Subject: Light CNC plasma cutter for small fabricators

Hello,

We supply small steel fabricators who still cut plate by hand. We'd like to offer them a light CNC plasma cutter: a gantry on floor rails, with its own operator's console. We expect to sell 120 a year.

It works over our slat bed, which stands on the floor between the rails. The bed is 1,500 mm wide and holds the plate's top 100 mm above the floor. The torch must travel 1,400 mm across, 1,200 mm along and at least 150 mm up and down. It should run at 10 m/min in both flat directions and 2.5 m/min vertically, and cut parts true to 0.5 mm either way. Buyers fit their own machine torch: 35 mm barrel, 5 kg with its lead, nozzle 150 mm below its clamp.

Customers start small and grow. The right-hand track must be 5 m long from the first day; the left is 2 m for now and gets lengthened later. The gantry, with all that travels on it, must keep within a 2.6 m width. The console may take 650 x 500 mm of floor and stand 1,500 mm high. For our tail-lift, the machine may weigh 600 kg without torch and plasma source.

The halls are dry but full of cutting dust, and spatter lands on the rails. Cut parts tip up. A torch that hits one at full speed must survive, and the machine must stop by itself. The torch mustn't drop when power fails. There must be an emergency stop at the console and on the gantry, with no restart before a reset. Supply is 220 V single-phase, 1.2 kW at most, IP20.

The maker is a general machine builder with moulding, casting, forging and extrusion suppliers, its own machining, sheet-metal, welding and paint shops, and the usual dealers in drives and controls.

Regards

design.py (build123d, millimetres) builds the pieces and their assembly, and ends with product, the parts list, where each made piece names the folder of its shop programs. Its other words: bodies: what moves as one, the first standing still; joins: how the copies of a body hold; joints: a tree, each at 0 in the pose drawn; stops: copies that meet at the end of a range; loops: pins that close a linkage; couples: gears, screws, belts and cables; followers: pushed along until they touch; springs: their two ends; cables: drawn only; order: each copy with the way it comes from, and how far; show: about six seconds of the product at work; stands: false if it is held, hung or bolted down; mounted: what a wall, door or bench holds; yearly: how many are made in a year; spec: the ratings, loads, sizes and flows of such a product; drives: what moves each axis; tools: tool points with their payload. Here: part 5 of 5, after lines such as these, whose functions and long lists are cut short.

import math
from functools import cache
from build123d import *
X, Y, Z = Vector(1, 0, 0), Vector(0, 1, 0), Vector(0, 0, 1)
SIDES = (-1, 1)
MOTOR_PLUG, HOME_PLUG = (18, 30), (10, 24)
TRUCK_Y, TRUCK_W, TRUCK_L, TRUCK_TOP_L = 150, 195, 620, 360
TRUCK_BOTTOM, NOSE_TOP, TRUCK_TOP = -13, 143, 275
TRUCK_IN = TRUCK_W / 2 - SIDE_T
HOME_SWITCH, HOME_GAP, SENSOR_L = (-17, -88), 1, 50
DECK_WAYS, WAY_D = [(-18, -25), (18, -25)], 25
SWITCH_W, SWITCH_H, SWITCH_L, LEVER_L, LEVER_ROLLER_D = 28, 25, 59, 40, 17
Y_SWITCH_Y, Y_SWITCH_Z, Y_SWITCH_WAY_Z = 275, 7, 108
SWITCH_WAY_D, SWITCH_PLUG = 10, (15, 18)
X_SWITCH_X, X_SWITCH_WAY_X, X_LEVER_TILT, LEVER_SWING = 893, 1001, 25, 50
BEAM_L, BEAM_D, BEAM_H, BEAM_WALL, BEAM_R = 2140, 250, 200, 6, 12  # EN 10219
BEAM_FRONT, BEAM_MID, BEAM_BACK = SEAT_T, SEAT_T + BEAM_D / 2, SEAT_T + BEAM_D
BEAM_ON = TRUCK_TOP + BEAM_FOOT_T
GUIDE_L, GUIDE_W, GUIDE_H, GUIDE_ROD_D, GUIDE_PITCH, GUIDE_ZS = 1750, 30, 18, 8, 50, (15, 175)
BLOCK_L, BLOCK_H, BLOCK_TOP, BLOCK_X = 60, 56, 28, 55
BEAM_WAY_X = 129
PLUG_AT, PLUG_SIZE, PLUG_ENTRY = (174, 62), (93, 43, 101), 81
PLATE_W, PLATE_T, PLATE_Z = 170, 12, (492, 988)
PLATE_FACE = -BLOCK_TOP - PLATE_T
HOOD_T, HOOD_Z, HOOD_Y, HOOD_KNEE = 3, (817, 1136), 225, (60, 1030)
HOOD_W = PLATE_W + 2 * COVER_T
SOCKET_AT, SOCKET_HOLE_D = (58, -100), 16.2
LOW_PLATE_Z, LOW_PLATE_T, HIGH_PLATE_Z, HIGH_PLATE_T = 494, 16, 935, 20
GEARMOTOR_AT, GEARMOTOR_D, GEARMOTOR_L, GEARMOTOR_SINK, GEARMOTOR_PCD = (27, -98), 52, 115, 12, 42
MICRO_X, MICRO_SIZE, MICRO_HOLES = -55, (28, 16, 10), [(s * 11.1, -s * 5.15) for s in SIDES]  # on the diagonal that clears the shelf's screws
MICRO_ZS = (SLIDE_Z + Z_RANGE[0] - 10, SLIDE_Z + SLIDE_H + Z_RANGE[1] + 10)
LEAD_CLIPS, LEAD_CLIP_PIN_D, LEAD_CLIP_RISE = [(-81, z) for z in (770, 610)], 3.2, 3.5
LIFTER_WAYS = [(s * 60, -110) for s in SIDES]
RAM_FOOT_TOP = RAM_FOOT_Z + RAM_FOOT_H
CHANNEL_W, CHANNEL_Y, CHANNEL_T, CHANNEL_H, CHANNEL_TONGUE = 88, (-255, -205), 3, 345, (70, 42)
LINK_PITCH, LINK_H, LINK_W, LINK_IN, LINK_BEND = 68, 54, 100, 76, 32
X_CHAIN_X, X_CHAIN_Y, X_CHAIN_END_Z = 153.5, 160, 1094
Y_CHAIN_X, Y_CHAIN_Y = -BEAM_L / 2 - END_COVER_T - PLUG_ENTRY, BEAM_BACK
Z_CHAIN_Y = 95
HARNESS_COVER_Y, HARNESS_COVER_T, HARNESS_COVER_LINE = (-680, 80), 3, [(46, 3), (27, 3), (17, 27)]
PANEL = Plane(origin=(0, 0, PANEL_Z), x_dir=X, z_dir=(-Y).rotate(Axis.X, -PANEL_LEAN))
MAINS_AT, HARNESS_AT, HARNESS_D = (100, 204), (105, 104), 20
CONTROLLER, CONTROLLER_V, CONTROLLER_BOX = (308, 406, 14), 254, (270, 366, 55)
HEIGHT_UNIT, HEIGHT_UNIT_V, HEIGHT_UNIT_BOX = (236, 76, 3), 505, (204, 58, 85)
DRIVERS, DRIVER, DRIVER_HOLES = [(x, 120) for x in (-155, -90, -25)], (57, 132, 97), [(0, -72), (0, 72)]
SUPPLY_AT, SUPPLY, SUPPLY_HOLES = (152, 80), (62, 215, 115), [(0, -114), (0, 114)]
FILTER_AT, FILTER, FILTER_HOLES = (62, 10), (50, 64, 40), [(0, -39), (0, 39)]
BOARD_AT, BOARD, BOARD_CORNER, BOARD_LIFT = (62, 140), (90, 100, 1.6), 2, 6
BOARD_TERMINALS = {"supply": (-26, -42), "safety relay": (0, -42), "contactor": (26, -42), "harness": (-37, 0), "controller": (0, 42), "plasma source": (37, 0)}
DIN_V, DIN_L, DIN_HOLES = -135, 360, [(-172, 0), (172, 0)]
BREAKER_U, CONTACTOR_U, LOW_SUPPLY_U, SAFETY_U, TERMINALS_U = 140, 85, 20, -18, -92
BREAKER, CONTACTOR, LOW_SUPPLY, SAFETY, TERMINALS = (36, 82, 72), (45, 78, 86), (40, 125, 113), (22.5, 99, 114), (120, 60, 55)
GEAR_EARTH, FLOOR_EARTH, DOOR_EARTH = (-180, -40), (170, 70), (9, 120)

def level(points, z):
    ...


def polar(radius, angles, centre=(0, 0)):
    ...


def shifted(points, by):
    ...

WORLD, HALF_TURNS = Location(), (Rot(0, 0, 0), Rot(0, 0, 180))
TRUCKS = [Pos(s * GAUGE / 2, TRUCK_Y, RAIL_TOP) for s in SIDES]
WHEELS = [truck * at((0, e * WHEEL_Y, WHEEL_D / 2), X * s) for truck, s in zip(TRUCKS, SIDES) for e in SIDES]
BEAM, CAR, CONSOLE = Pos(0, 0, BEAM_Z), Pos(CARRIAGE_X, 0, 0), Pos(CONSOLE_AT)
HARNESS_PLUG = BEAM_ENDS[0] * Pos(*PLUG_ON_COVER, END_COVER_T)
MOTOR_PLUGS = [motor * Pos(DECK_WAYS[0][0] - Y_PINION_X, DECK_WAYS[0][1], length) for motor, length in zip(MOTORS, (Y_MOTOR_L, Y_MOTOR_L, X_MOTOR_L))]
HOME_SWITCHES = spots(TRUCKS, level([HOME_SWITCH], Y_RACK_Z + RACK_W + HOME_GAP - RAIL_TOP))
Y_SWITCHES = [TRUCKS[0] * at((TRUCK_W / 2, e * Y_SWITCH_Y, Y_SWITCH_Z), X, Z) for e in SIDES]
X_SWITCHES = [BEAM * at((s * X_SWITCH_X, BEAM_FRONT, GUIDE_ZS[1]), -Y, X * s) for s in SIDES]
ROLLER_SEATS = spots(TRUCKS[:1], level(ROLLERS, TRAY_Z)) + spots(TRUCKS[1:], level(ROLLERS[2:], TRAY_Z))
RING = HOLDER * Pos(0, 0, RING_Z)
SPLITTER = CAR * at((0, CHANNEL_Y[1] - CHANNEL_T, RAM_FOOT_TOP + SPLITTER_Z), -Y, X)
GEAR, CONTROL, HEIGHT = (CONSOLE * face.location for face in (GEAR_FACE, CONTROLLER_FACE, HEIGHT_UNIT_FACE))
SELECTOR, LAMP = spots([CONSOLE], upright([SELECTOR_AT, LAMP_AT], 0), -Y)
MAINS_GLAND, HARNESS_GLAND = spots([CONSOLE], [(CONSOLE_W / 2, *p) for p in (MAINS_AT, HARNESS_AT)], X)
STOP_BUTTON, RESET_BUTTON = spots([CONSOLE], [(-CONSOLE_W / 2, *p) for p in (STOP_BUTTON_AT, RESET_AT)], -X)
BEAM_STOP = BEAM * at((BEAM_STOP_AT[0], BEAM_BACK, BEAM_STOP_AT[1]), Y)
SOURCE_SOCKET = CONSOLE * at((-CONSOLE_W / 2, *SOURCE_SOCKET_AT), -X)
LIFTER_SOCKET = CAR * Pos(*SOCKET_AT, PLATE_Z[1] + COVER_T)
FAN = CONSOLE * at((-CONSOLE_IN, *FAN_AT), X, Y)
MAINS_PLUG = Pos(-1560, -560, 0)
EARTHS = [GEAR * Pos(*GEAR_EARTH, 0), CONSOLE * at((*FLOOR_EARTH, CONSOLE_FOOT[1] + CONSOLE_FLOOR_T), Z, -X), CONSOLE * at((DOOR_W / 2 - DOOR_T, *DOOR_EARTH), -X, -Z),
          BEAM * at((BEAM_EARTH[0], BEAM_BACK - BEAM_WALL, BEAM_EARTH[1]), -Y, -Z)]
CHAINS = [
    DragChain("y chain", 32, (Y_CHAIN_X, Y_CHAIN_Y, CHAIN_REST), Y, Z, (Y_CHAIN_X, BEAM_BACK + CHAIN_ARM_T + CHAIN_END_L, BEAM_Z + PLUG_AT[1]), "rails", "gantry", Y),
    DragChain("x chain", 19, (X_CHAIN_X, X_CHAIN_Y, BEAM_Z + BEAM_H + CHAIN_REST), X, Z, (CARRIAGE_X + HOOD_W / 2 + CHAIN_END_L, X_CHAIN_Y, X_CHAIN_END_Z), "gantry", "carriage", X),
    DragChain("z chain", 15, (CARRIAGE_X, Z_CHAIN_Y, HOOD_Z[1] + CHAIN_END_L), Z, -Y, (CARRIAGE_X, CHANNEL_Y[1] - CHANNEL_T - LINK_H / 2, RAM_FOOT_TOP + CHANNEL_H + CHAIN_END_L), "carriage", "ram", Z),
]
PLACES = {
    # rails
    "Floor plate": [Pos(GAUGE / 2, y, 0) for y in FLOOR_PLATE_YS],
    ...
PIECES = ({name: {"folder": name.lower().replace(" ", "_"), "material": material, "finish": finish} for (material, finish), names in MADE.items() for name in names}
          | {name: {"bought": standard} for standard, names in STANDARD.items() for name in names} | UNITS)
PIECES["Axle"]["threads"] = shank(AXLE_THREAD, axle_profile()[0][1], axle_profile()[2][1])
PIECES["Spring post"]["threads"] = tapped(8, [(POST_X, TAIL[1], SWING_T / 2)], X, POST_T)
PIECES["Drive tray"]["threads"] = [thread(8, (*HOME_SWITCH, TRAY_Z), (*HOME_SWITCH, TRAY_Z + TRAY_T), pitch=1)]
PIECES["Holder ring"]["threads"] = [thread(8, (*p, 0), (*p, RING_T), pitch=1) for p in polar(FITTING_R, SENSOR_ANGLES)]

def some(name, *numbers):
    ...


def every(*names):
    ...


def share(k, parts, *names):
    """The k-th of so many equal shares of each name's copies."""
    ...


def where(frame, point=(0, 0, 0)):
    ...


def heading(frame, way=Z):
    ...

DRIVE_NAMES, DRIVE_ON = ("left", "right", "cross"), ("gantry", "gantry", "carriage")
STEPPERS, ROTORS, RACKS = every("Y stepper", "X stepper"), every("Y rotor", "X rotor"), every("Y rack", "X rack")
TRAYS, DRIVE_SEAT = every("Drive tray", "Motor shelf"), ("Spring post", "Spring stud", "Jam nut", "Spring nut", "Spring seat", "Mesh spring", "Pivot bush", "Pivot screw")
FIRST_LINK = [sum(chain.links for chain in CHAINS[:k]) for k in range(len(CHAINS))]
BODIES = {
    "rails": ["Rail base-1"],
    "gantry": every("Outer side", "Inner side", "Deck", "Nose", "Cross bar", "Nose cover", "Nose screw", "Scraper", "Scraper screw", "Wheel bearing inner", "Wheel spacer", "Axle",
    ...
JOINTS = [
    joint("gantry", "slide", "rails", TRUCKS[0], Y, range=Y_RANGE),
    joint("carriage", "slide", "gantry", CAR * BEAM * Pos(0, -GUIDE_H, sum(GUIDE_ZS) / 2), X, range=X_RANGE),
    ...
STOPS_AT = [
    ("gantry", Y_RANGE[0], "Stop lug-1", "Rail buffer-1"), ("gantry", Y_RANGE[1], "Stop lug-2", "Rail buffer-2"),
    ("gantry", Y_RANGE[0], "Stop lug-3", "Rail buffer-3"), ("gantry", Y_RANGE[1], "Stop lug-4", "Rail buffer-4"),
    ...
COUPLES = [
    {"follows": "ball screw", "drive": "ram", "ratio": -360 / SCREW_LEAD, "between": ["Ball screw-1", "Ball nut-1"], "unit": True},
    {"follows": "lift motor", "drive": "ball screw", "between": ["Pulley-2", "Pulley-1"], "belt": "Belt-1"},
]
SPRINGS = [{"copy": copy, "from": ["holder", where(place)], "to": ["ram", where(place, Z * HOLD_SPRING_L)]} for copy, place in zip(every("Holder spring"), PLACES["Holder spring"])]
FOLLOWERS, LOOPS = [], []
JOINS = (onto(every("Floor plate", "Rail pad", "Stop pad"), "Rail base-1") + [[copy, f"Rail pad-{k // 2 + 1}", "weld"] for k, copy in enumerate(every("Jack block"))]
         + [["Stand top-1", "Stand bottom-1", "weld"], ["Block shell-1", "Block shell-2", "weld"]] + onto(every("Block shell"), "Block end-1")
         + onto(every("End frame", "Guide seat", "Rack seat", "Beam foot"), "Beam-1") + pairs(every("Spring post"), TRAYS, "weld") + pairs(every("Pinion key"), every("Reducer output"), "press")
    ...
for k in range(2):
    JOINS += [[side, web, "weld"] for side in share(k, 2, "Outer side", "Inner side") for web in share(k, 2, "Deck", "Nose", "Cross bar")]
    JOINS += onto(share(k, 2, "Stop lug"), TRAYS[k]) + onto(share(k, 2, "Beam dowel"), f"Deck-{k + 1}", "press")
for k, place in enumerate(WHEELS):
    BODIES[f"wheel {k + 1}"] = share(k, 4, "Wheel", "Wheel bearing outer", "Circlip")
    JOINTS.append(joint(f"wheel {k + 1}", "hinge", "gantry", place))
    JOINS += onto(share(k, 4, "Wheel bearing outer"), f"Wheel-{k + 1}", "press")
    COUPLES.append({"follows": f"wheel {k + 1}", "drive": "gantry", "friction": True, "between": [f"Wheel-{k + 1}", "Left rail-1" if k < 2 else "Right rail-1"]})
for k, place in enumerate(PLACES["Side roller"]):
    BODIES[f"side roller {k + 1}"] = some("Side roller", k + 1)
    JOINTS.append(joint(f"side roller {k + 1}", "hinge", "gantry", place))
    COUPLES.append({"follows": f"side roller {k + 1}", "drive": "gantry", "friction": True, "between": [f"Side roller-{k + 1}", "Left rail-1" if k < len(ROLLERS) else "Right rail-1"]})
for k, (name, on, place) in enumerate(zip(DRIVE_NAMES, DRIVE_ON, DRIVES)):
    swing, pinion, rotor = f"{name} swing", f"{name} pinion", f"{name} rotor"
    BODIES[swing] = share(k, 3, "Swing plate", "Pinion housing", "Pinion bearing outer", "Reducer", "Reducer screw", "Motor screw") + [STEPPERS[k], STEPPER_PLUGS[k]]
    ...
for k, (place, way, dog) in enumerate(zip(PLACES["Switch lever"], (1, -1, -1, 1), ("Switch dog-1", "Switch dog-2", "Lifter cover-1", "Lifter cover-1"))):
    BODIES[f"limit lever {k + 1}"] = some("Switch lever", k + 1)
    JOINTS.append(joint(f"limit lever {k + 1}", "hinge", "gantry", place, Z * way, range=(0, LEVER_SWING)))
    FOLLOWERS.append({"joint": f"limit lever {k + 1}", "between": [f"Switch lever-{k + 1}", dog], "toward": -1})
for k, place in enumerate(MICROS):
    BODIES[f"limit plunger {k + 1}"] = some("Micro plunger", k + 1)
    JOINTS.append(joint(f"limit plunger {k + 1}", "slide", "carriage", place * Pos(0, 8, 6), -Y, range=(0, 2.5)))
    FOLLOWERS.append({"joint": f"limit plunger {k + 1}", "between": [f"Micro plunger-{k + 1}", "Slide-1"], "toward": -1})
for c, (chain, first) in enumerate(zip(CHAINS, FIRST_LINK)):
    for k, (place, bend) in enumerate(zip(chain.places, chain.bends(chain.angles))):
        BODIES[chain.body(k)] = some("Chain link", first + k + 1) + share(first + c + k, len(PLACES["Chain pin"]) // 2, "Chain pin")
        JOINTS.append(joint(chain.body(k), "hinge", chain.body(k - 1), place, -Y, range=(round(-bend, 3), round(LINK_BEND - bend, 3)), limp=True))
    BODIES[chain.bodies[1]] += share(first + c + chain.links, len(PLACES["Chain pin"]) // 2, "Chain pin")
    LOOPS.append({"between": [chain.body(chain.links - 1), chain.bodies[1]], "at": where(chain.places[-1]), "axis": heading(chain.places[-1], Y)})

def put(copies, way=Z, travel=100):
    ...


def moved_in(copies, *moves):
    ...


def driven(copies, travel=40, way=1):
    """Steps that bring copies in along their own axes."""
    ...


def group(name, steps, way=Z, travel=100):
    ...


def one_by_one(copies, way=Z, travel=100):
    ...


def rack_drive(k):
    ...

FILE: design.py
def wheel_set(k):
    mine, out = lambda *names: share(k, 4, *names), Vector(heading(WHEELS[k]))
    bearings = [put(some("Wheel bearing outer", n) + some("Wheel bearing inner", n), out, 50) for n in (2 * k + 1, 2 * k + 2)]
    return [*group(f"wheel {k + 1}", [put(mine("Wheel")), *bearings, put(mine("Circlip"), out, 20), put(some("Wheel spacer", 2 * k + 1), out), put(some("Wheel spacer", 2 * k + 2), -out)], -Z, 120),
            put(mine("Axle"), -out, 240), put(mine("Axle washer"), out, 40), put(mine("Axle nut"), out, 40)]


def truck(k):
    """The housing is bolted up to the beam through its open underside; the drive's tray follows."""
    mine, out = lambda *names: share(k, 2, *names), X * SIDES[k]
    rollers = lambda *names: [copy for n in (range(4), range(4, 6))[k] for copy in share(n, len(ROLLER_SEATS), *names)]
    tray = [put([TRAYS[k]]), put(mine("Stop lug"), -Z, 70), *rack_drive(k), *driven(rollers("Roller washer")), put(rollers("Roller stud", "Side roller"), -Z, 40),
            *driven(rollers("Roller nut")), put(mine("Home switch")), *driven(mine("Home switch nut")), *driven(mine("Home switch plug"))]
    noses = [put(share(2 * k + n, 4, name), Y * SIDES[n], 20) for name in ("Nose cover", "Scraper") for n in range(2)]
    housing = [put(mine("Inner side")), put(mine("Deck", "Cross bar"), out, 200), put(mine("Nose"), out, 200), put(mine("Outer side"), out, 30), *wheel_set(2 * k), *wheel_set(2 * k + 1),
               *noses, *driven(mine("Nose screw", "Scraper screw")), *driven(mine("Beam dowel"))]
    return [*group(f"{DRIVE_NAMES[k]} truck", housing, -Z), *driven(mine("Lock washer"), 300), *driven(mine("Beam bolt"), 320),
            *group(f"{DRIVE_NAMES[k]} tray", tray, -Z, 270), *driven(mine("Tray screw"))]


def limit_switches(*numbers):
    return [put(some("Limit switch", *numbers) + some("Switch lever", *numbers) + some("Limit switch plug", *numbers), heading(PLACES["Limit switch"][numbers[0] - 1]), 50),
            *driven([screw for n in numbers for screw in share(n - 1, 4, "Switch screw")])]


def earth_point(n):
    return [*driven(some("Earth stud", n), 12, -1), *driven(some("Earth tag", n), 12), *driven(some("Earth nut", n), 12)]


def drag_chain(c):
    # The links snap together, and the chain is hung in one length
    links = some("Chain link", *range(FIRST_LINK[c] + 1, FIRST_LINK[c] + CHAINS[c].links + 1))
    pins = every("Chain pin")[2 * (FIRST_LINK[c] + c):][:2 * CHAINS[c].links + 2]
    return [{"put": links[0::2], "in_place": "threaded"}, {"put": links[1::2], "in_place": "threaded"}, *driven(pins, 15)]


TRACK_STEPS = [
    put(every("Floor plate")), put(every("Rail base"), Z, 200), put(every("Rail pad", "Stop pad", "Fishplate")), put(every("Jack block")), *one_by_one(every("Right rail")),
    put(every("Rail clip", "Long stop") + ["End stop-3"]), *driven(every("Clip bolt", "Joint bolt", "Right stop bolt", "Jack screw"), 70),
    put(["Stand bottom-1", "Block shell-2"]), put(["Stand top-1", "Block shell-1"]), put(every("Block end"), X, 30), put(every("Left rail")),
    put(some("End stop", 1, 2) + every("Switch dog")), *driven(every("Left stop bolt", "Dog bolt", "Stand bolt"), 80), *driven(every("Stand nut", "Rail buffer"), 25),
    put(every("Y rack"), -X, 60), *driven(every("Y rack screw")), put(["Chain anchor-1"]),
]
BEAM_STEPS = [
    *group("gantry", [put(every("Beam")), *driven(every("End frame")), put(every("Guide seat"), -Y), put(every("Rack seat")), put(every("Beam foot"), -Z),
                      put(every("Guide rail"), -Y, 30), *driven(every("Guide screw")), put(every("Guide block"), -X, 1000), put(every("X rack")), *driven(every("X rack screw")),
                      *limit_switches(3, 4), *truck(0), *truck(1), *limit_switches(1, 2)], Z, 200),
    put(["Stop button-2"], Y, 60), moved_in(["Panel nut-5"], -Y * 60, X * 120),
    *driven(every("Earth screw")), *[moved_in([copy], -Y * 60, -X * 100) for copy in ("Earth tag-4", "Earth nut-4")],
    *[moved_in(some("Cable bush", 2 * k + 1, 2 * k + 2), Z * 60, X * 220 * SIDES[k]) for k in range(2)], *driven(["Cable bush-5", *every("Grommet")]),
    *group("plug cover", [put(every("Plug cover")), *driven(every("Cover clinch nut"))], -X, 30), put(every("End cover"), X, 30), *driven(every("End cover screw")), put(every("Harness socket", "Harness plug"), -X, 40), *driven(every("Socket screw")),
    *group("chain arm", [put(every("Chain arm")), put(["Chain end-1"], Y), *driven(share(0, 3, "Chain end screw"))], Y), *driven(every("Chain arm screw")),
    *driven(every("Torch lead bush")), put(["Chain anchor-2"]), *[moved_in([screw], Z * 20, -X * 60) for screw in share(0, 2, "Chain floor screw")],
]
LIFTER_STEPS = [
    put(every("Low plate")), put(every("Foot bearing outer", "Foot bearing inner")), put(every("Guide rod")), put(["Stop collar-1"], Z, 450), *driven(["Collar screw-1"]),
    *group("slide", [put(every("Slide")), put(share(1, 2, "Ball bush"), -Z), put(share(0, 2, "Ball bush"), -Z), put(every("Bush keeper"), -Z),
                     *driven(every("Keeper screw")),
                     *group("pinned ram", [put(every("Ram")), put(["Ram pin-1"]), put(["Ram pin-2"], -Z)], -Z), *driven(every("Ram top screw"), 60),
                     put(every("Ball screw", "Ball nut"), Z, 330), *driven(every("Nut screw"))], Z, 600),
    put(["Stop collar-2"], Z, 200), *driven(["Collar screw-2"]),
    *group("lifter head", [put(every("High plate")), put(every("Gearmotor", "Gearmotor shaft"), -Z), *driven(every("Gearmotor screw"))], Z, 180),
    *[put(some("Top bearing outer", n) + some("Top bearing inner", n)) for n in (1, 2)], put(every("Bearing retainer")), *driven(every("Retainer screw")),
    put(every("Shim ring")), put(every("Lock nut")), put(every("Pulley")), *driven(every("Pulley set screw"), 12),
    {"put": every("Belt"), "in_place": "wound"},  # an endless belt, slipped on together with its pulleys
    put(every("Ram boot"), -Z, 160),
]
HOLDER_STEPS = [
    put(every("Holder arm")), *driven(every("Seat cone", "Sensor target")), put(every("Holder ring")), put(every("Torch sleeve")), *driven(every("Clamp screw")),
    put(every("Stop tube")), put(every("Holder spring")), put(every("Spring washer")), *driven(every("Spring screw", "Collision sensor"), 80), *driven(every("Sensor nut", "Spring lock nut"), 50),
]
CARRIAGE_STEPS = [
    put(every("Carriage plate"), -Y), *driven(every("Block screw")), *group("cross shelf", [put(every("Motor shelf")), *rack_drive(2)], Z, 300), *driven(every("Shelf screw")),
    put(every("Micro switch", "Micro plunger"), -Y, 30), *driven(every("Micro switch screw", "Lead clip")), *group("lifter", LIFTER_STEPS, -Y), *driven(every("Lifter screw"), 25),
    *group("lifter cover", [put(every("Lifter cover")), put(every("Guard side"), -Y), put(every("Chain guard"), -Y)], -Y, 150),
    *group("lifter lid", [put(every("Lifter lid")), put(["Round connector-1"]), put(["Connector nut-1"], -Z, 30)]),
    *driven(every("Cover screw", "Carriage buffer")),
    *group("hood", [put(every("Hood roof")), put(every("Right cheek"), X), put(every("Left cheek"), -X), put(["Chain anchor-3"]), *driven(share(2, 3, "Chain end screw")),
                    put(["Chain end-2"], X), moved_in(share(1, 3, "Chain end screw"), -X * 20, Y * 150)], Z, 250), *driven(every("Hood screw")),
    *group("ram foot", [put(every("Ram foot")), put(every("Chain channel")), put(every("Channel foot"), -Y), *driven(every("Channel screw", "Splitter clinch nut", "Chain clinch nut")),
                        put(every("Sensor splitter"), -Y), *driven(every("Splitter screw")), put(["Chain end-3"], -Y), *driven(share(1, 2, "Chain floor screw"), 15)], -Z, 180),
    *driven(every("Ram foot screw")), *group("torch holder", HOLDER_STEPS, -Z), *driven(every("Arm screw")),
]
GEAR_STEPS = [
    put(every("Gear plate")), put(every("Board standoff", "Gear clinch nut"), Y, 20), *earth_point(1), put(every("Stepper driver", "Motor supply", "Mains filter", "DIN rail", "Relay board"), -Y, 140),
    *driven(every("Gear screw", "Rail screw", "Board screw"), 140), put(every("Breaker", "Contactor", "Control supply", "Safety relay", "Terminal block"), -Y, 140),
]
CONSOLE_STEPS = [
    put(every("Console floor")), put(every("Console left"), -X), put(every("Console right"), X), put(every("Door lug"), -Y),
    *group("console front", [put(every("Console front")), *driven(every("Panel clinch nut"), 12)], -Y),
    *group("console back", [put(every("Console back")), *driven(every("Filter clinch nut"), 12)], Y * 3 - Z, 400),
    put(["Earth stud-2"], -Z, 12), *driven(every("Console foot")),
    *[moved_in([copy], Z * 40, -Y * 420) for copy in some("Foot nut", 2, 4, 1, 3) + ["Earth tag-2", "Earth nut-2"]], put(every("Plate standoff"), Y, 30), {"group": "gear plate", "steps": GEAR_STEPS}, moved_in(["@gear plate"], -Y * 150, X * 8, -Y * 400),
    *driven(every("Plate screw")), moved_in(every("Fan"), X * 80, -Y * 300), *driven(every("Air filter")), *driven(every("Fan screw")),
    put(every("Mains gland", "Harness gland"), X, 30), put(every("Mains gland nut", "Harness gland nut"), -X, 25), put(every("Main switch", "Pilot lamp"), -Y, 60),
    put(["Stop button-1", "Reset button-1", "Round connector-2"], -X, 60), put(["Connector nut-2"], X, 25),
    moved_in(["Panel nut-1", "Lamp nut-1"], Y * 70, -Z * 250, -Y * 200), moved_in(some("Panel nut", 2, 4), X * 60, -Z * 200, -Y * 200),
    *[moved_in([copy], inward, -Y * 40) for copy, inward in zip(every("Door side seal", "Door end seal"), (X * 30, -X * 30, X * 20 + Z * 30, X * 20 - Z * 30))][::-1],
    *group("door", [put(every("Door")), *earth_point(3), put(every("Door lock", "Lock plug"), -Y), put(["Panel nut-3"], Y, 40)], -Y), put(["Hinge pin-1"], -Z, 40),
    moved_in(["Hinge pin-2"], Z * 20, Y * 60, -X * 200, Z * 700), *[moved_in(every(name), Y * 30, X * 170, Z * 1000) for name in ("Lock cam", "Cam screw")],
    put(every("Controller", "Screen", "Key mat", "Keypad", "Speed knob"), PANEL.z_dir), put(every("Height unit", "Height display", "Height knob"), PANEL.z_dir),
    *driven(every("Controller screw", "Height unit screw")),
]
# Screws on the gantry that have no lock nut or lock washer go in with medium threadlocker, which is no join or piece here
# The spring nuts stay run back until the pinions are down beside their racks, and are then set and locked; welding and coating come before all screwed parts
ORDER = [*TRACK_STEPS, *BEAM_STEPS, *CARRIAGE_STEPS, *drag_chain(0), *drag_chain(1), *drag_chain(2),
         *group("console", CONSOLE_STEPS), put(every("Harness cover", "Mains plug"))]


# ---------------------------------------------------------------- the product: cables


def via(body, frame, point, way=None):
    return [body, where(frame, point)] + ([heading(frame, Vector(way).normalized())] if way else [])


def cable(d, *through, finish="black rubber"):
    return {"d": d, "finish": finish, "through": list(through)}


def through_chain(chain, across):
    """Along a drag chain from its anchor to its end piece."""
    return ([via(chain.bodies[0], chain.plane.location, (-30, across, 0), X)]
            + [via(chain.body(k), place, (LINK_PITCH / 2, across, 0), X) for k, place in enumerate(chain.places[:-1])]
            + [via(chain.bodies[1], chain.places[-1], (40, across, 0), X)])


def din_terminal(u, size, row, along=0):
    return u + along, DIN_V + row * (size[1] / 2 - 9), size[2] - 18


def ear_terminal(centre, size, along=0):
    return centre[0] + along, centre[1] - size[1] / 2 + 7, size[2] - 14


def board_terminal(name):
    return *shifted([BOARD_TERMINALS[name]], BOARD_AT)[0], BOARD_LIFT + BOARD[2]


def leave(terminal, rise, way=Z):
    """Straight off a terminal on the gear plate, to clear the units."""
    return [via("rails", GEAR, terminal, way), via("rails", GEAR, (*terminal[:2], rise), way)][::1 if way.Z > 0 else -1]


def jumper(d, start, end, rise=120, **more):
    return cable(d, *leave(start, rise), *leave(end, rise, -Z), **more)


def up_the_neck(d, terminal, x, *ends):
    return cable(d, *leave(terminal, 150), via("rails", CONSOLE, (x, 110, 560), Z), *ends)


def behind(frame, point):
    return [via("rails", frame, Vector(point) - Z * 25, Z), via("rails", frame, point, Z)]


def on_tag(body, k, along, way=Z):
    return via(body, EARTHS[k], (along, 0, 1), way)


def from_socket(u, v):
    return [via("gantry", HARNESS_PLUG, (u, v, -10), -Z)]


def down_the_deck(k, way, offset):
    x, y = shifted([DECK_WAYS[way]], offset)[0]
    return [via("gantry", TRUCKS[k], (x, y, BEAM_ON + 10), -Z), via("gantry", TRUCKS[k], (x, y, TRUCK_TOP - 16), -Z)]


def along_beam(y, z, *xs):
    return [via("gantry", BEAM, (x, y, z), X) for x in xs]


def to_hood(socket, z, across):
    """From the harness socket along the beam, up through its top and along the cross chain."""
    return [*from_socket(*socket), *along_beam(X_CHAIN_Y + across, z, -900, BEAM_WAY_X - 90), via("gantry", BEAM, (BEAM_WAY_X, X_CHAIN_Y + across, BEAM_H - 3), Z),
            *through_chain(CHAINS[1], across)[1:], via("carriage", CAR, (HOOD_W / 2 - 8, X_CHAIN_Y + across, X_CHAIN_END_Z), -X)]


def to_truck_switch(e):
    y = e * Y_SWITCH_Y
    return cable(4, *from_socket(14 + 4 * e, -8), via("gantry", TRUCKS[0], (-20, 5, BEAM_ON + 50), X), *down_the_deck(0, 1, (5, 5 * e)), via("gantry", TRUCKS[0], (45, e * 130, 170), Y * e),
                 via("gantry", TRUCKS[0], (TRUCK_IN - 6, y, Y_SWITCH_WAY_Z), X), via("gantry", TRUCKS[0], (TRUCK_W / 2, y, Y_SWITCH_WAY_Z), X),
                 via("gantry", Y_SWITCHES[e > 0], (SWITCH_L + SWITCH_PLUG[1], 0, SWITCH_H / 2), -X))


def to_beam_switch(s):
    lead = along_beam(60, 150, -850, 900) if s > 0 else [via("gantry", BEAM, (-X_SWITCH_WAY_X, 110, 130), -Y + Z)]
    return cable(4, *from_socket(26, 4 * s + 6), *lead, via("gantry", BEAM, (s * X_SWITCH_WAY_X, BEAM_FRONT + BEAM_WALL + 6, GUIDE_ZS[1]), -Y),
                 via("gantry", BEAM, (s * X_SWITCH_WAY_X, BEAM_FRONT + 2, GUIDE_ZS[1]), -Y), via("gantry", X_SWITCHES[s > 0], (SWITCH_L + SWITCH_PLUG[1], 0, SWITCH_H / 2), -X))


def to_home_switch(k):
    lead = along_beam(100, 45, -800, 880) if k else [via("gantry", TRUCKS[0], (-20, -8, BEAM_ON + 45), X)]
    return cable(4, *from_socket(18 + 6 * k, -2), *lead, *down_the_deck(k, 1, (-5, 0)), via("gantry", TRUCKS[k], (14, -66, 190)), via("gantry", HOME_SWITCHES[k], (0, 0, SENSOR_L + HOME_PLUG[1]), -Z))


def to_side_motor(k):
    lead = along_beam(125, 50, -800, 860) if k else []
    return cable(8, *from_socket(6 - 10 * k, 8), *lead, *down_the_deck(k, 0, (0, 0)), via(f"{DRIVE_NAMES[k]} swing", MOTOR_PLUGS[k], (0, 0, MOTOR_PLUG[1]), -Z))


def in_lifter(point, way=None):
    return via("carriage", CAR, point, way)


def to_micro_switch(k):
    x, y = LIFTER_WAYS[0]
    down = [in_lifter((-76, -50, MICRO_ZS[1] + 24), -Z)] if k else [in_lifter((LEAD_CLIPS[0][0], PLATE_FACE - LEAD_CLIP_RISE, z), -Z) for z in (825, *[z for _, z in LEAD_CLIPS], MICRO_ZS[0] + 14)]
    return cable(3, in_lifter((SOCKET_AT[0] - 4, SOCKET_AT[1] - 4 * k, PLATE_Z[1] - 10), -Z), in_lifter((40, -121 + 3 * k, 963), -X), in_lifter((-35, -118 + 3 * k, 975), -X),
                 in_lifter((x + 4 * k - 2, y, HIGH_PLATE_Z + HIGH_PLATE_T), -Z), in_lifter((x + 4 * k - 2, y, HIGH_PLATE_Z), -Z), in_lifter((-80 + 4 * k, -88, 875)), *down,
                 in_lifter((MICRO_X - MICRO_SIZE[0] / 2, PLATE_FACE - 6, MICRO_ZS[k]), X))


def to_collision_sensor(k):
    place = PLACES["Collision sensor"][k]
    u = (0, -10, 10)[k]
    return cable(3, via("ram", SPLITTER, (u, -12, 6), -Y), via("ram", CAR, (1.5 * u, CHANNEL_Y[0] - 10, 520), -Y - Z), via("holder", place, (0, 0, SENSOR_L + 16), -Z), via("holder", place, (0, 0, SENSOR_L), -Z))


FLOOR_RUN = [(Y_CHAIN_X, HARNESS_COVER_Y[0] - 10), (Y_CHAIN_X, HARNESS_COVER_Y[1] - 20)]  # straight, under its cover
CORD_RUN = [(-1394, -463, 4), (-1320, -475, 4), (-1232, -600, 4), (-1228, -700, 6), (-1238, -770, 45), (-1252, -850, 110), (-1250, -915, 182)]
BREAKER_IN, BREAKER_OUT = (din_terminal(BREAKER_U, BREAKER, row) for row in SIDES)
MAINS_WIRE, EARTH_WIRE, SIGNAL_WIRE = {"finish": "brown plastic"}, {"finish": "green plastic"}, {"finish": "grey plastic"}
POLES = [{"finish": "black plastic"}, {"finish": "red plastic"}]
CABLES = [
    cable(8, via("rails", MAINS_PLUG, (46, 0, 12), X), *[via("rails", WORLD, p) for p in CORD_RUN], via("rails", MAINS_GLAND, (0, 0, 26), -Z),
          via("rails", MAINS_GLAND, (0, 0, -20), -Z), *leave(BREAKER_IN, 150, -Z)),
    cable(3, via("rails", MAINS_GLAND, (0, 0, -11), -Z), on_tag("rails", 1, 12, -Z), **EARTH_WIRE),
    cable(3, on_tag("rails", 1, 16), via("rails", CONSOLE, (165, 80, 120)), via("rails", CONSOLE, (175, 35, 125)), on_tag("door", 2, 16, -Z), **EARTH_WIRE),
    cable(3, on_tag("rails", 1, 20), via("rails", CONSOLE, (-40, 170, 70), -X), via("rails", GEAR, (*shifted([GEAR_EARTH], (14, 0))[0], 90), -Z), on_tag("rails", 0, 14, -Z), **EARTH_WIRE),
    jumper(3, (GEAR_EARTH[0] + 19, GEAR_EARTH[1], 1), din_terminal(TERMINALS_U, TERMINALS, 1, -52), 60, **EARTH_WIRE),
    cable(3, *from_socket(-27, 13), on_tag("gantry", 3, 16, -Z), **EARTH_WIRE),
    jumper(6, BREAKER_OUT, ear_terminal(FILTER_AT, FILTER, 14), **MAINS_WIRE),
    up_the_neck(6, ear_terminal(FILTER_AT, FILTER, -14), 150, *behind(SELECTOR, (-6, 0, -48))) | MAINS_WIRE,
    up_the_neck(6, din_terminal(CONTACTOR_U, CONTACTOR, 1, 10), 190, *behind(SELECTOR, (6, 0, -48))) | MAINS_WIRE,
    jumper(6, din_terminal(CONTACTOR_U, CONTACTOR, 1), din_terminal(LOW_SUPPLY_U, LOW_SUPPLY, -1), **MAINS_WIRE),
    jumper(6, din_terminal(CONTACTOR_U, CONTACTOR, -1), ear_terminal(SUPPLY_AT, SUPPLY, 20), **MAINS_WIRE),
    *[jumper(5, ear_terminal(SUPPLY_AT, SUPPLY, -20 + 12 * k), ear_terminal(centre, DRIVER, 20), 125) for k, centre in enumerate(DRIVERS)],
    *[jumper(7, ear_terminal(centre, DRIVER, 8), din_terminal(TERMINALS_U, TERMINALS, 1, -36 + 20 * k)) for k, centre in enumerate(DRIVERS)],
    *[up_the_neck(4, ear_terminal(centre, DRIVER, -4), -100 + 20 * k, *behind(CONTROL, (-100 + 20 * k, -160, -CONTROLLER_BOX[2]))) | SIGNAL_WIRE for k, centre in enumerate(DRIVERS)],
    jumper(5, din_terminal(LOW_SUPPLY_U, LOW_SUPPLY, 1, 12), board_terminal("supply")),
    jumper(4, board_terminal("contactor"), din_terminal(CONTACTOR_U, CONTACTOR, 1, -14), **SIGNAL_WIRE),
    jumper(6, board_terminal("harness"), din_terminal(TERMINALS_U, TERMINALS, 1, 30), **SIGNAL_WIRE),
    jumper(5, board_terminal("safety relay"), din_terminal(SAFETY_U, SAFETY, 1, 7), 130, **SIGNAL_WIRE),
    up_the_neck(4, din_terminal(SAFETY_U, SAFETY, 1), -130, *behind(STOP_BUTTON, (0, 0, -48))) | SIGNAL_WIRE,
    up_the_neck(4, din_terminal(SAFETY_U, SAFETY, 1, -7), -145, *behind(RESET_BUTTON, (0, 0, -48))) | SIGNAL_WIRE,
    jumper(4, din_terminal(SAFETY_U, SAFETY, -1, -7), din_terminal(TERMINALS_U, TERMINALS, -1, 30), **SIGNAL_WIRE),
    jumper(4, din_terminal(SAFETY_U, SAFETY, -1, 7), din_terminal(CONTACTOR_U, CONTACTOR, -1, -14), 135, **SIGNAL_WIRE),
    jumper(4, din_terminal(CONTACTOR_U, CONTACTOR, -1, 14), din_terminal(TERMINALS_U, TERMINALS, -1, 45), 145, **SIGNAL_WIRE),
    cable(5, *from_socket(-10, -8), *along_beam(195, 70, -850, 800), *[via("gantry", BEAM_STOP, (0, 0, z), Z) for z in (-70, -48)]),
    up_the_neck(7, board_terminal("controller"), 30, *behind(CONTROL, (30, -160, -CONTROLLER_BOX[2]))) | SIGNAL_WIRE,
    jumper(4, board_terminal("plasma source"), din_terminal(TERMINALS_U, TERMINALS, 1, 17), 135, **SIGNAL_WIRE),
    cable(5, *leave(din_terminal(TERMINALS_U, TERMINALS, -1, -45), 120), *behind(SOURCE_SOCKET, (0, 0, -12)), **SIGNAL_WIRE),
    *[up_the_neck(2, din_terminal(LOW_SUPPLY_U, LOW_SUPPLY, 1, 2 * s), 215 + 2 * s, *behind(LAMP, (2 * s, 0, -20))) | colour for s, colour in zip(SIDES, POLES)],
    *[cable(2, *leave(din_terminal(LOW_SUPPLY_U, LOW_SUPPLY, 1, 2 * s - 12), 130), *[via("rails", FAN, (2 * s - 40, -55, z), -Z) for z in (60, 25)], **colour) for s, colour in zip(SIDES, POLES)],
    up_the_neck(6, din_terminal(TERMINALS_U, TERMINALS, 1, 48), -20, via("rails", CONTROL, (-20, -200, -100), Y), via("rails", CONTROL, (-20, 170, -100), Y),
                via("rails", HEIGHT, (-20, -HEIGHT_UNIT_BOX[1] / 2, -75), Y)) | SIGNAL_WIRE,
    cable(5, via("rails", CONTROL, (40, CONTROLLER_BOX[1] / 2, -40), Y), via("rails", HEIGHT, (40, -HEIGHT_UNIT_BOX[1] / 2, -40), Y), **SIGNAL_WIRE),
    cable(HARNESS_D, *leave(din_terminal(TERMINALS_U, TERMINALS, -1, 0), 150), via("rails", HARNESS_GLAND, (0, 0, -40), Z), via("rails", HARNESS_GLAND, (0, 0, 40), Z),
          via("rails", WORLD, (-1208, -860, 55)), *[via("rails", WORLD, p, Y) for p in level(FLOOR_RUN, HARNESS_D / 2 + 1)],
          *through_chain(CHAINS[0], 0), via("gantry", HARNESS_PLUG, (-54, 0, PLUG_ENTRY), X)),
    *[lead(k) for lead in (to_side_motor, to_home_switch, to_micro_switch) for k in range(2)],
    *[lead(s) for lead in (to_truck_switch, to_beam_switch) for s in SIDES],
    cable(8, *to_hood((-22, 8), 100, -6), in_lifter((10, 90, 1065)), via("cross swing", MOTOR_PLUGS[2], (0, 0, MOTOR_PLUG[1]), -Z)),
    cable(6, *to_hood((-22, -2), 110, 1.5), in_lifter((40, 100, 1075), -Y), in_lifter((38, -BLOCK_TOP, 1062), -Y), via("carriage", LIFTER_SOCKET, (0, 0, 34), -Z)),
    cable(5, *to_hood((-22, -10), 120, 7.5), in_lifter((25, 135, 1094)), in_lifter((0, Z_CHAIN_Y, HOOD_Z[1]), Z), *through_chain(CHAINS[2], 0),
          via("ram", CAR, (0, CHANNEL_Y[0] + 22, RAM_FOOT_TOP + CHANNEL_H - 30), -Z), via("ram", SPLITTER, (0, 12, 6), -Y)),
    cable(4, in_lifter((SOCKET_AT[0] + 2, SOCKET_AT[1] - 4, PLATE_Z[1] - 10), -Z), in_lifter((*LIFTER_WAYS[1], HIGH_PLATE_Z + HIGH_PLATE_T), -Z), in_lifter((*LIFTER_WAYS[1], HIGH_PLATE_Z), -Z),
          in_lifter((70, -106, 880), -Z), in_lifter((GEARMOTOR_AT[0] + GEARMOTOR_D / 2 - 1.5, GEARMOTOR_AT[1], 850), -X)),
    *[to_collision_sensor(k) for k in range(3)],
]



CUT_R, CUT_STEPS, CUT_DROP, DROP_STEPS = 200, 36, 145, 10


def pose(x, y, z, seconds):
    travels = {"gantry": round(y, 1), "carriage": round(x, 1), "ram": round(z, 1)}
    return {"move": travels | {name: bend for chain in CHAINS for name, bend in chain.moved(travels[chain.bodies[1]]).items()}, "seconds": seconds, "steady": True}


SHOW = ([pose(0, 0, -CUT_DROP * k / DROP_STEPS, 0.1) for k in range(1, DROP_STEPS + 1)]
        + [pose(x, y, -CUT_DROP, 0.125) for x, y in polar(CUT_R, [180 + 360 * k / CUT_STEPS for k in range(1, CUT_STEPS + 1)], (CUT_R, 0))]
        + [pose(0, 0, -CUT_DROP * k / DROP_STEPS, 0.1) for k in range(DROP_STEPS)[::-1]])

product = {
    "name": "CNC plasma gantry cutter",
    "yearly": 120,
    "pieces": PIECES,
    "bodies": BODIES,
    "joins": JOINS,
    "joints": JOINTS,
    "stops": [{"joint": name, "at": end, "between": list(between)} for name, end, *between in STOPS_AT],
    "loops": LOOPS,
    "couples": COUPLES,
    "followers": FOLLOWERS,
    "springs": SPRINGS,
    "drives": [
        {"joint": "gantry", "by": [STEPPERS[0], ROTORS[0]], "rated": 600, "peak": 1200, "speed": 167},
        {"joint": "gantry", "by": [STEPPERS[1], ROTORS[1]], "rated": 600, "peak": 1200, "speed": 167},
        {"joint": "carriage", "by": [STEPPERS[2], ROTORS[2]], "rated": 450, "peak": 900, "speed": 167},
        {"joint": "ram", "by": ["Gearmotor-1", "Gearmotor shaft-1"], "rated": 400, "peak": 640, "speed": 42},
    ],
    "tools": [{"on": "Holder ring-1", "at": where(RING), "payload_kg": 5}],

    # 220 V, 6 A: plug, C10 breaker, filter and main switch feed the control supply, and through the contactor the motor supply.
    # 60 V, 16 A: motor supply to three 7.2 A stepper drivers; each reaches its motor (6 A, 6 A, 4.2 A) by terminal block, harness and a lead of its own.
    # 24 V, 5 A: control supply to fan (4 W), pilot lamp and relay board; by a 5 A fuse the board feeds controller (30 W), contactor coil (5 W), lift brake (5 W) and sensors,
    # and by a further 3.15 A fuse the height unit (50 W).
    # The controller gives step and direction to the drivers. The height unit's bridge drives the lift motor (35 W) by harness, cross chain and the lid's round connector.
    # The lift brake is fed the same way and shares the micro switches' return, so the connector's six poles suffice.
    # Four limit switches, two home switches and three collision sensors reach the controller's inputs by harness and relay board; the lifter's two
    # micro switches reach the height unit. The junction box holds the one collision input closed only while all three sensors see their pins, so a lift, a tilt
    # or a broken lead opens it.
    # The stop buttons of console and beam lie in series in both channels of the safety relay (2 W). Its first contact feeds the contactor's coil, the lift brake, the height unit and the
    # torch relay's coil: it cuts every drive and the arc. Its second holds the controller's stop input, so the program ends too. It stays out when a button is released or
    # the mains return, until the reset button is pressed, which is wired through a mirror contact of the contactor. The other mirror contact shorts the lift motor.
    # The plasma source is sold apart, as is its torch; its start contact and divided arc voltage pass the round connector on the console's left side.
    # The torch's lead runs by the floor chain, the two torch lead bushes of the beam, the cross chain, the hood and the lifter's chain.
    # Earth goes from the cord to a stud in the console's floor, on to the studs of door and gear plate, and by the harness to the beam's.
    "cables": CABLES,
    "order": ORDER,
    "show": SHOW,
    "stands": False,
    # Held by floor anchors, which the installer supplies and which aren't among the pieces
    "mounted": every("Floor plate", "Stand bottom", "Harness cover") + ["Block shell-2", "Chain anchor-1"],
    "spec": {"grams": 530000, "volts": 220, "watts": 1200, "ip": 20},
}
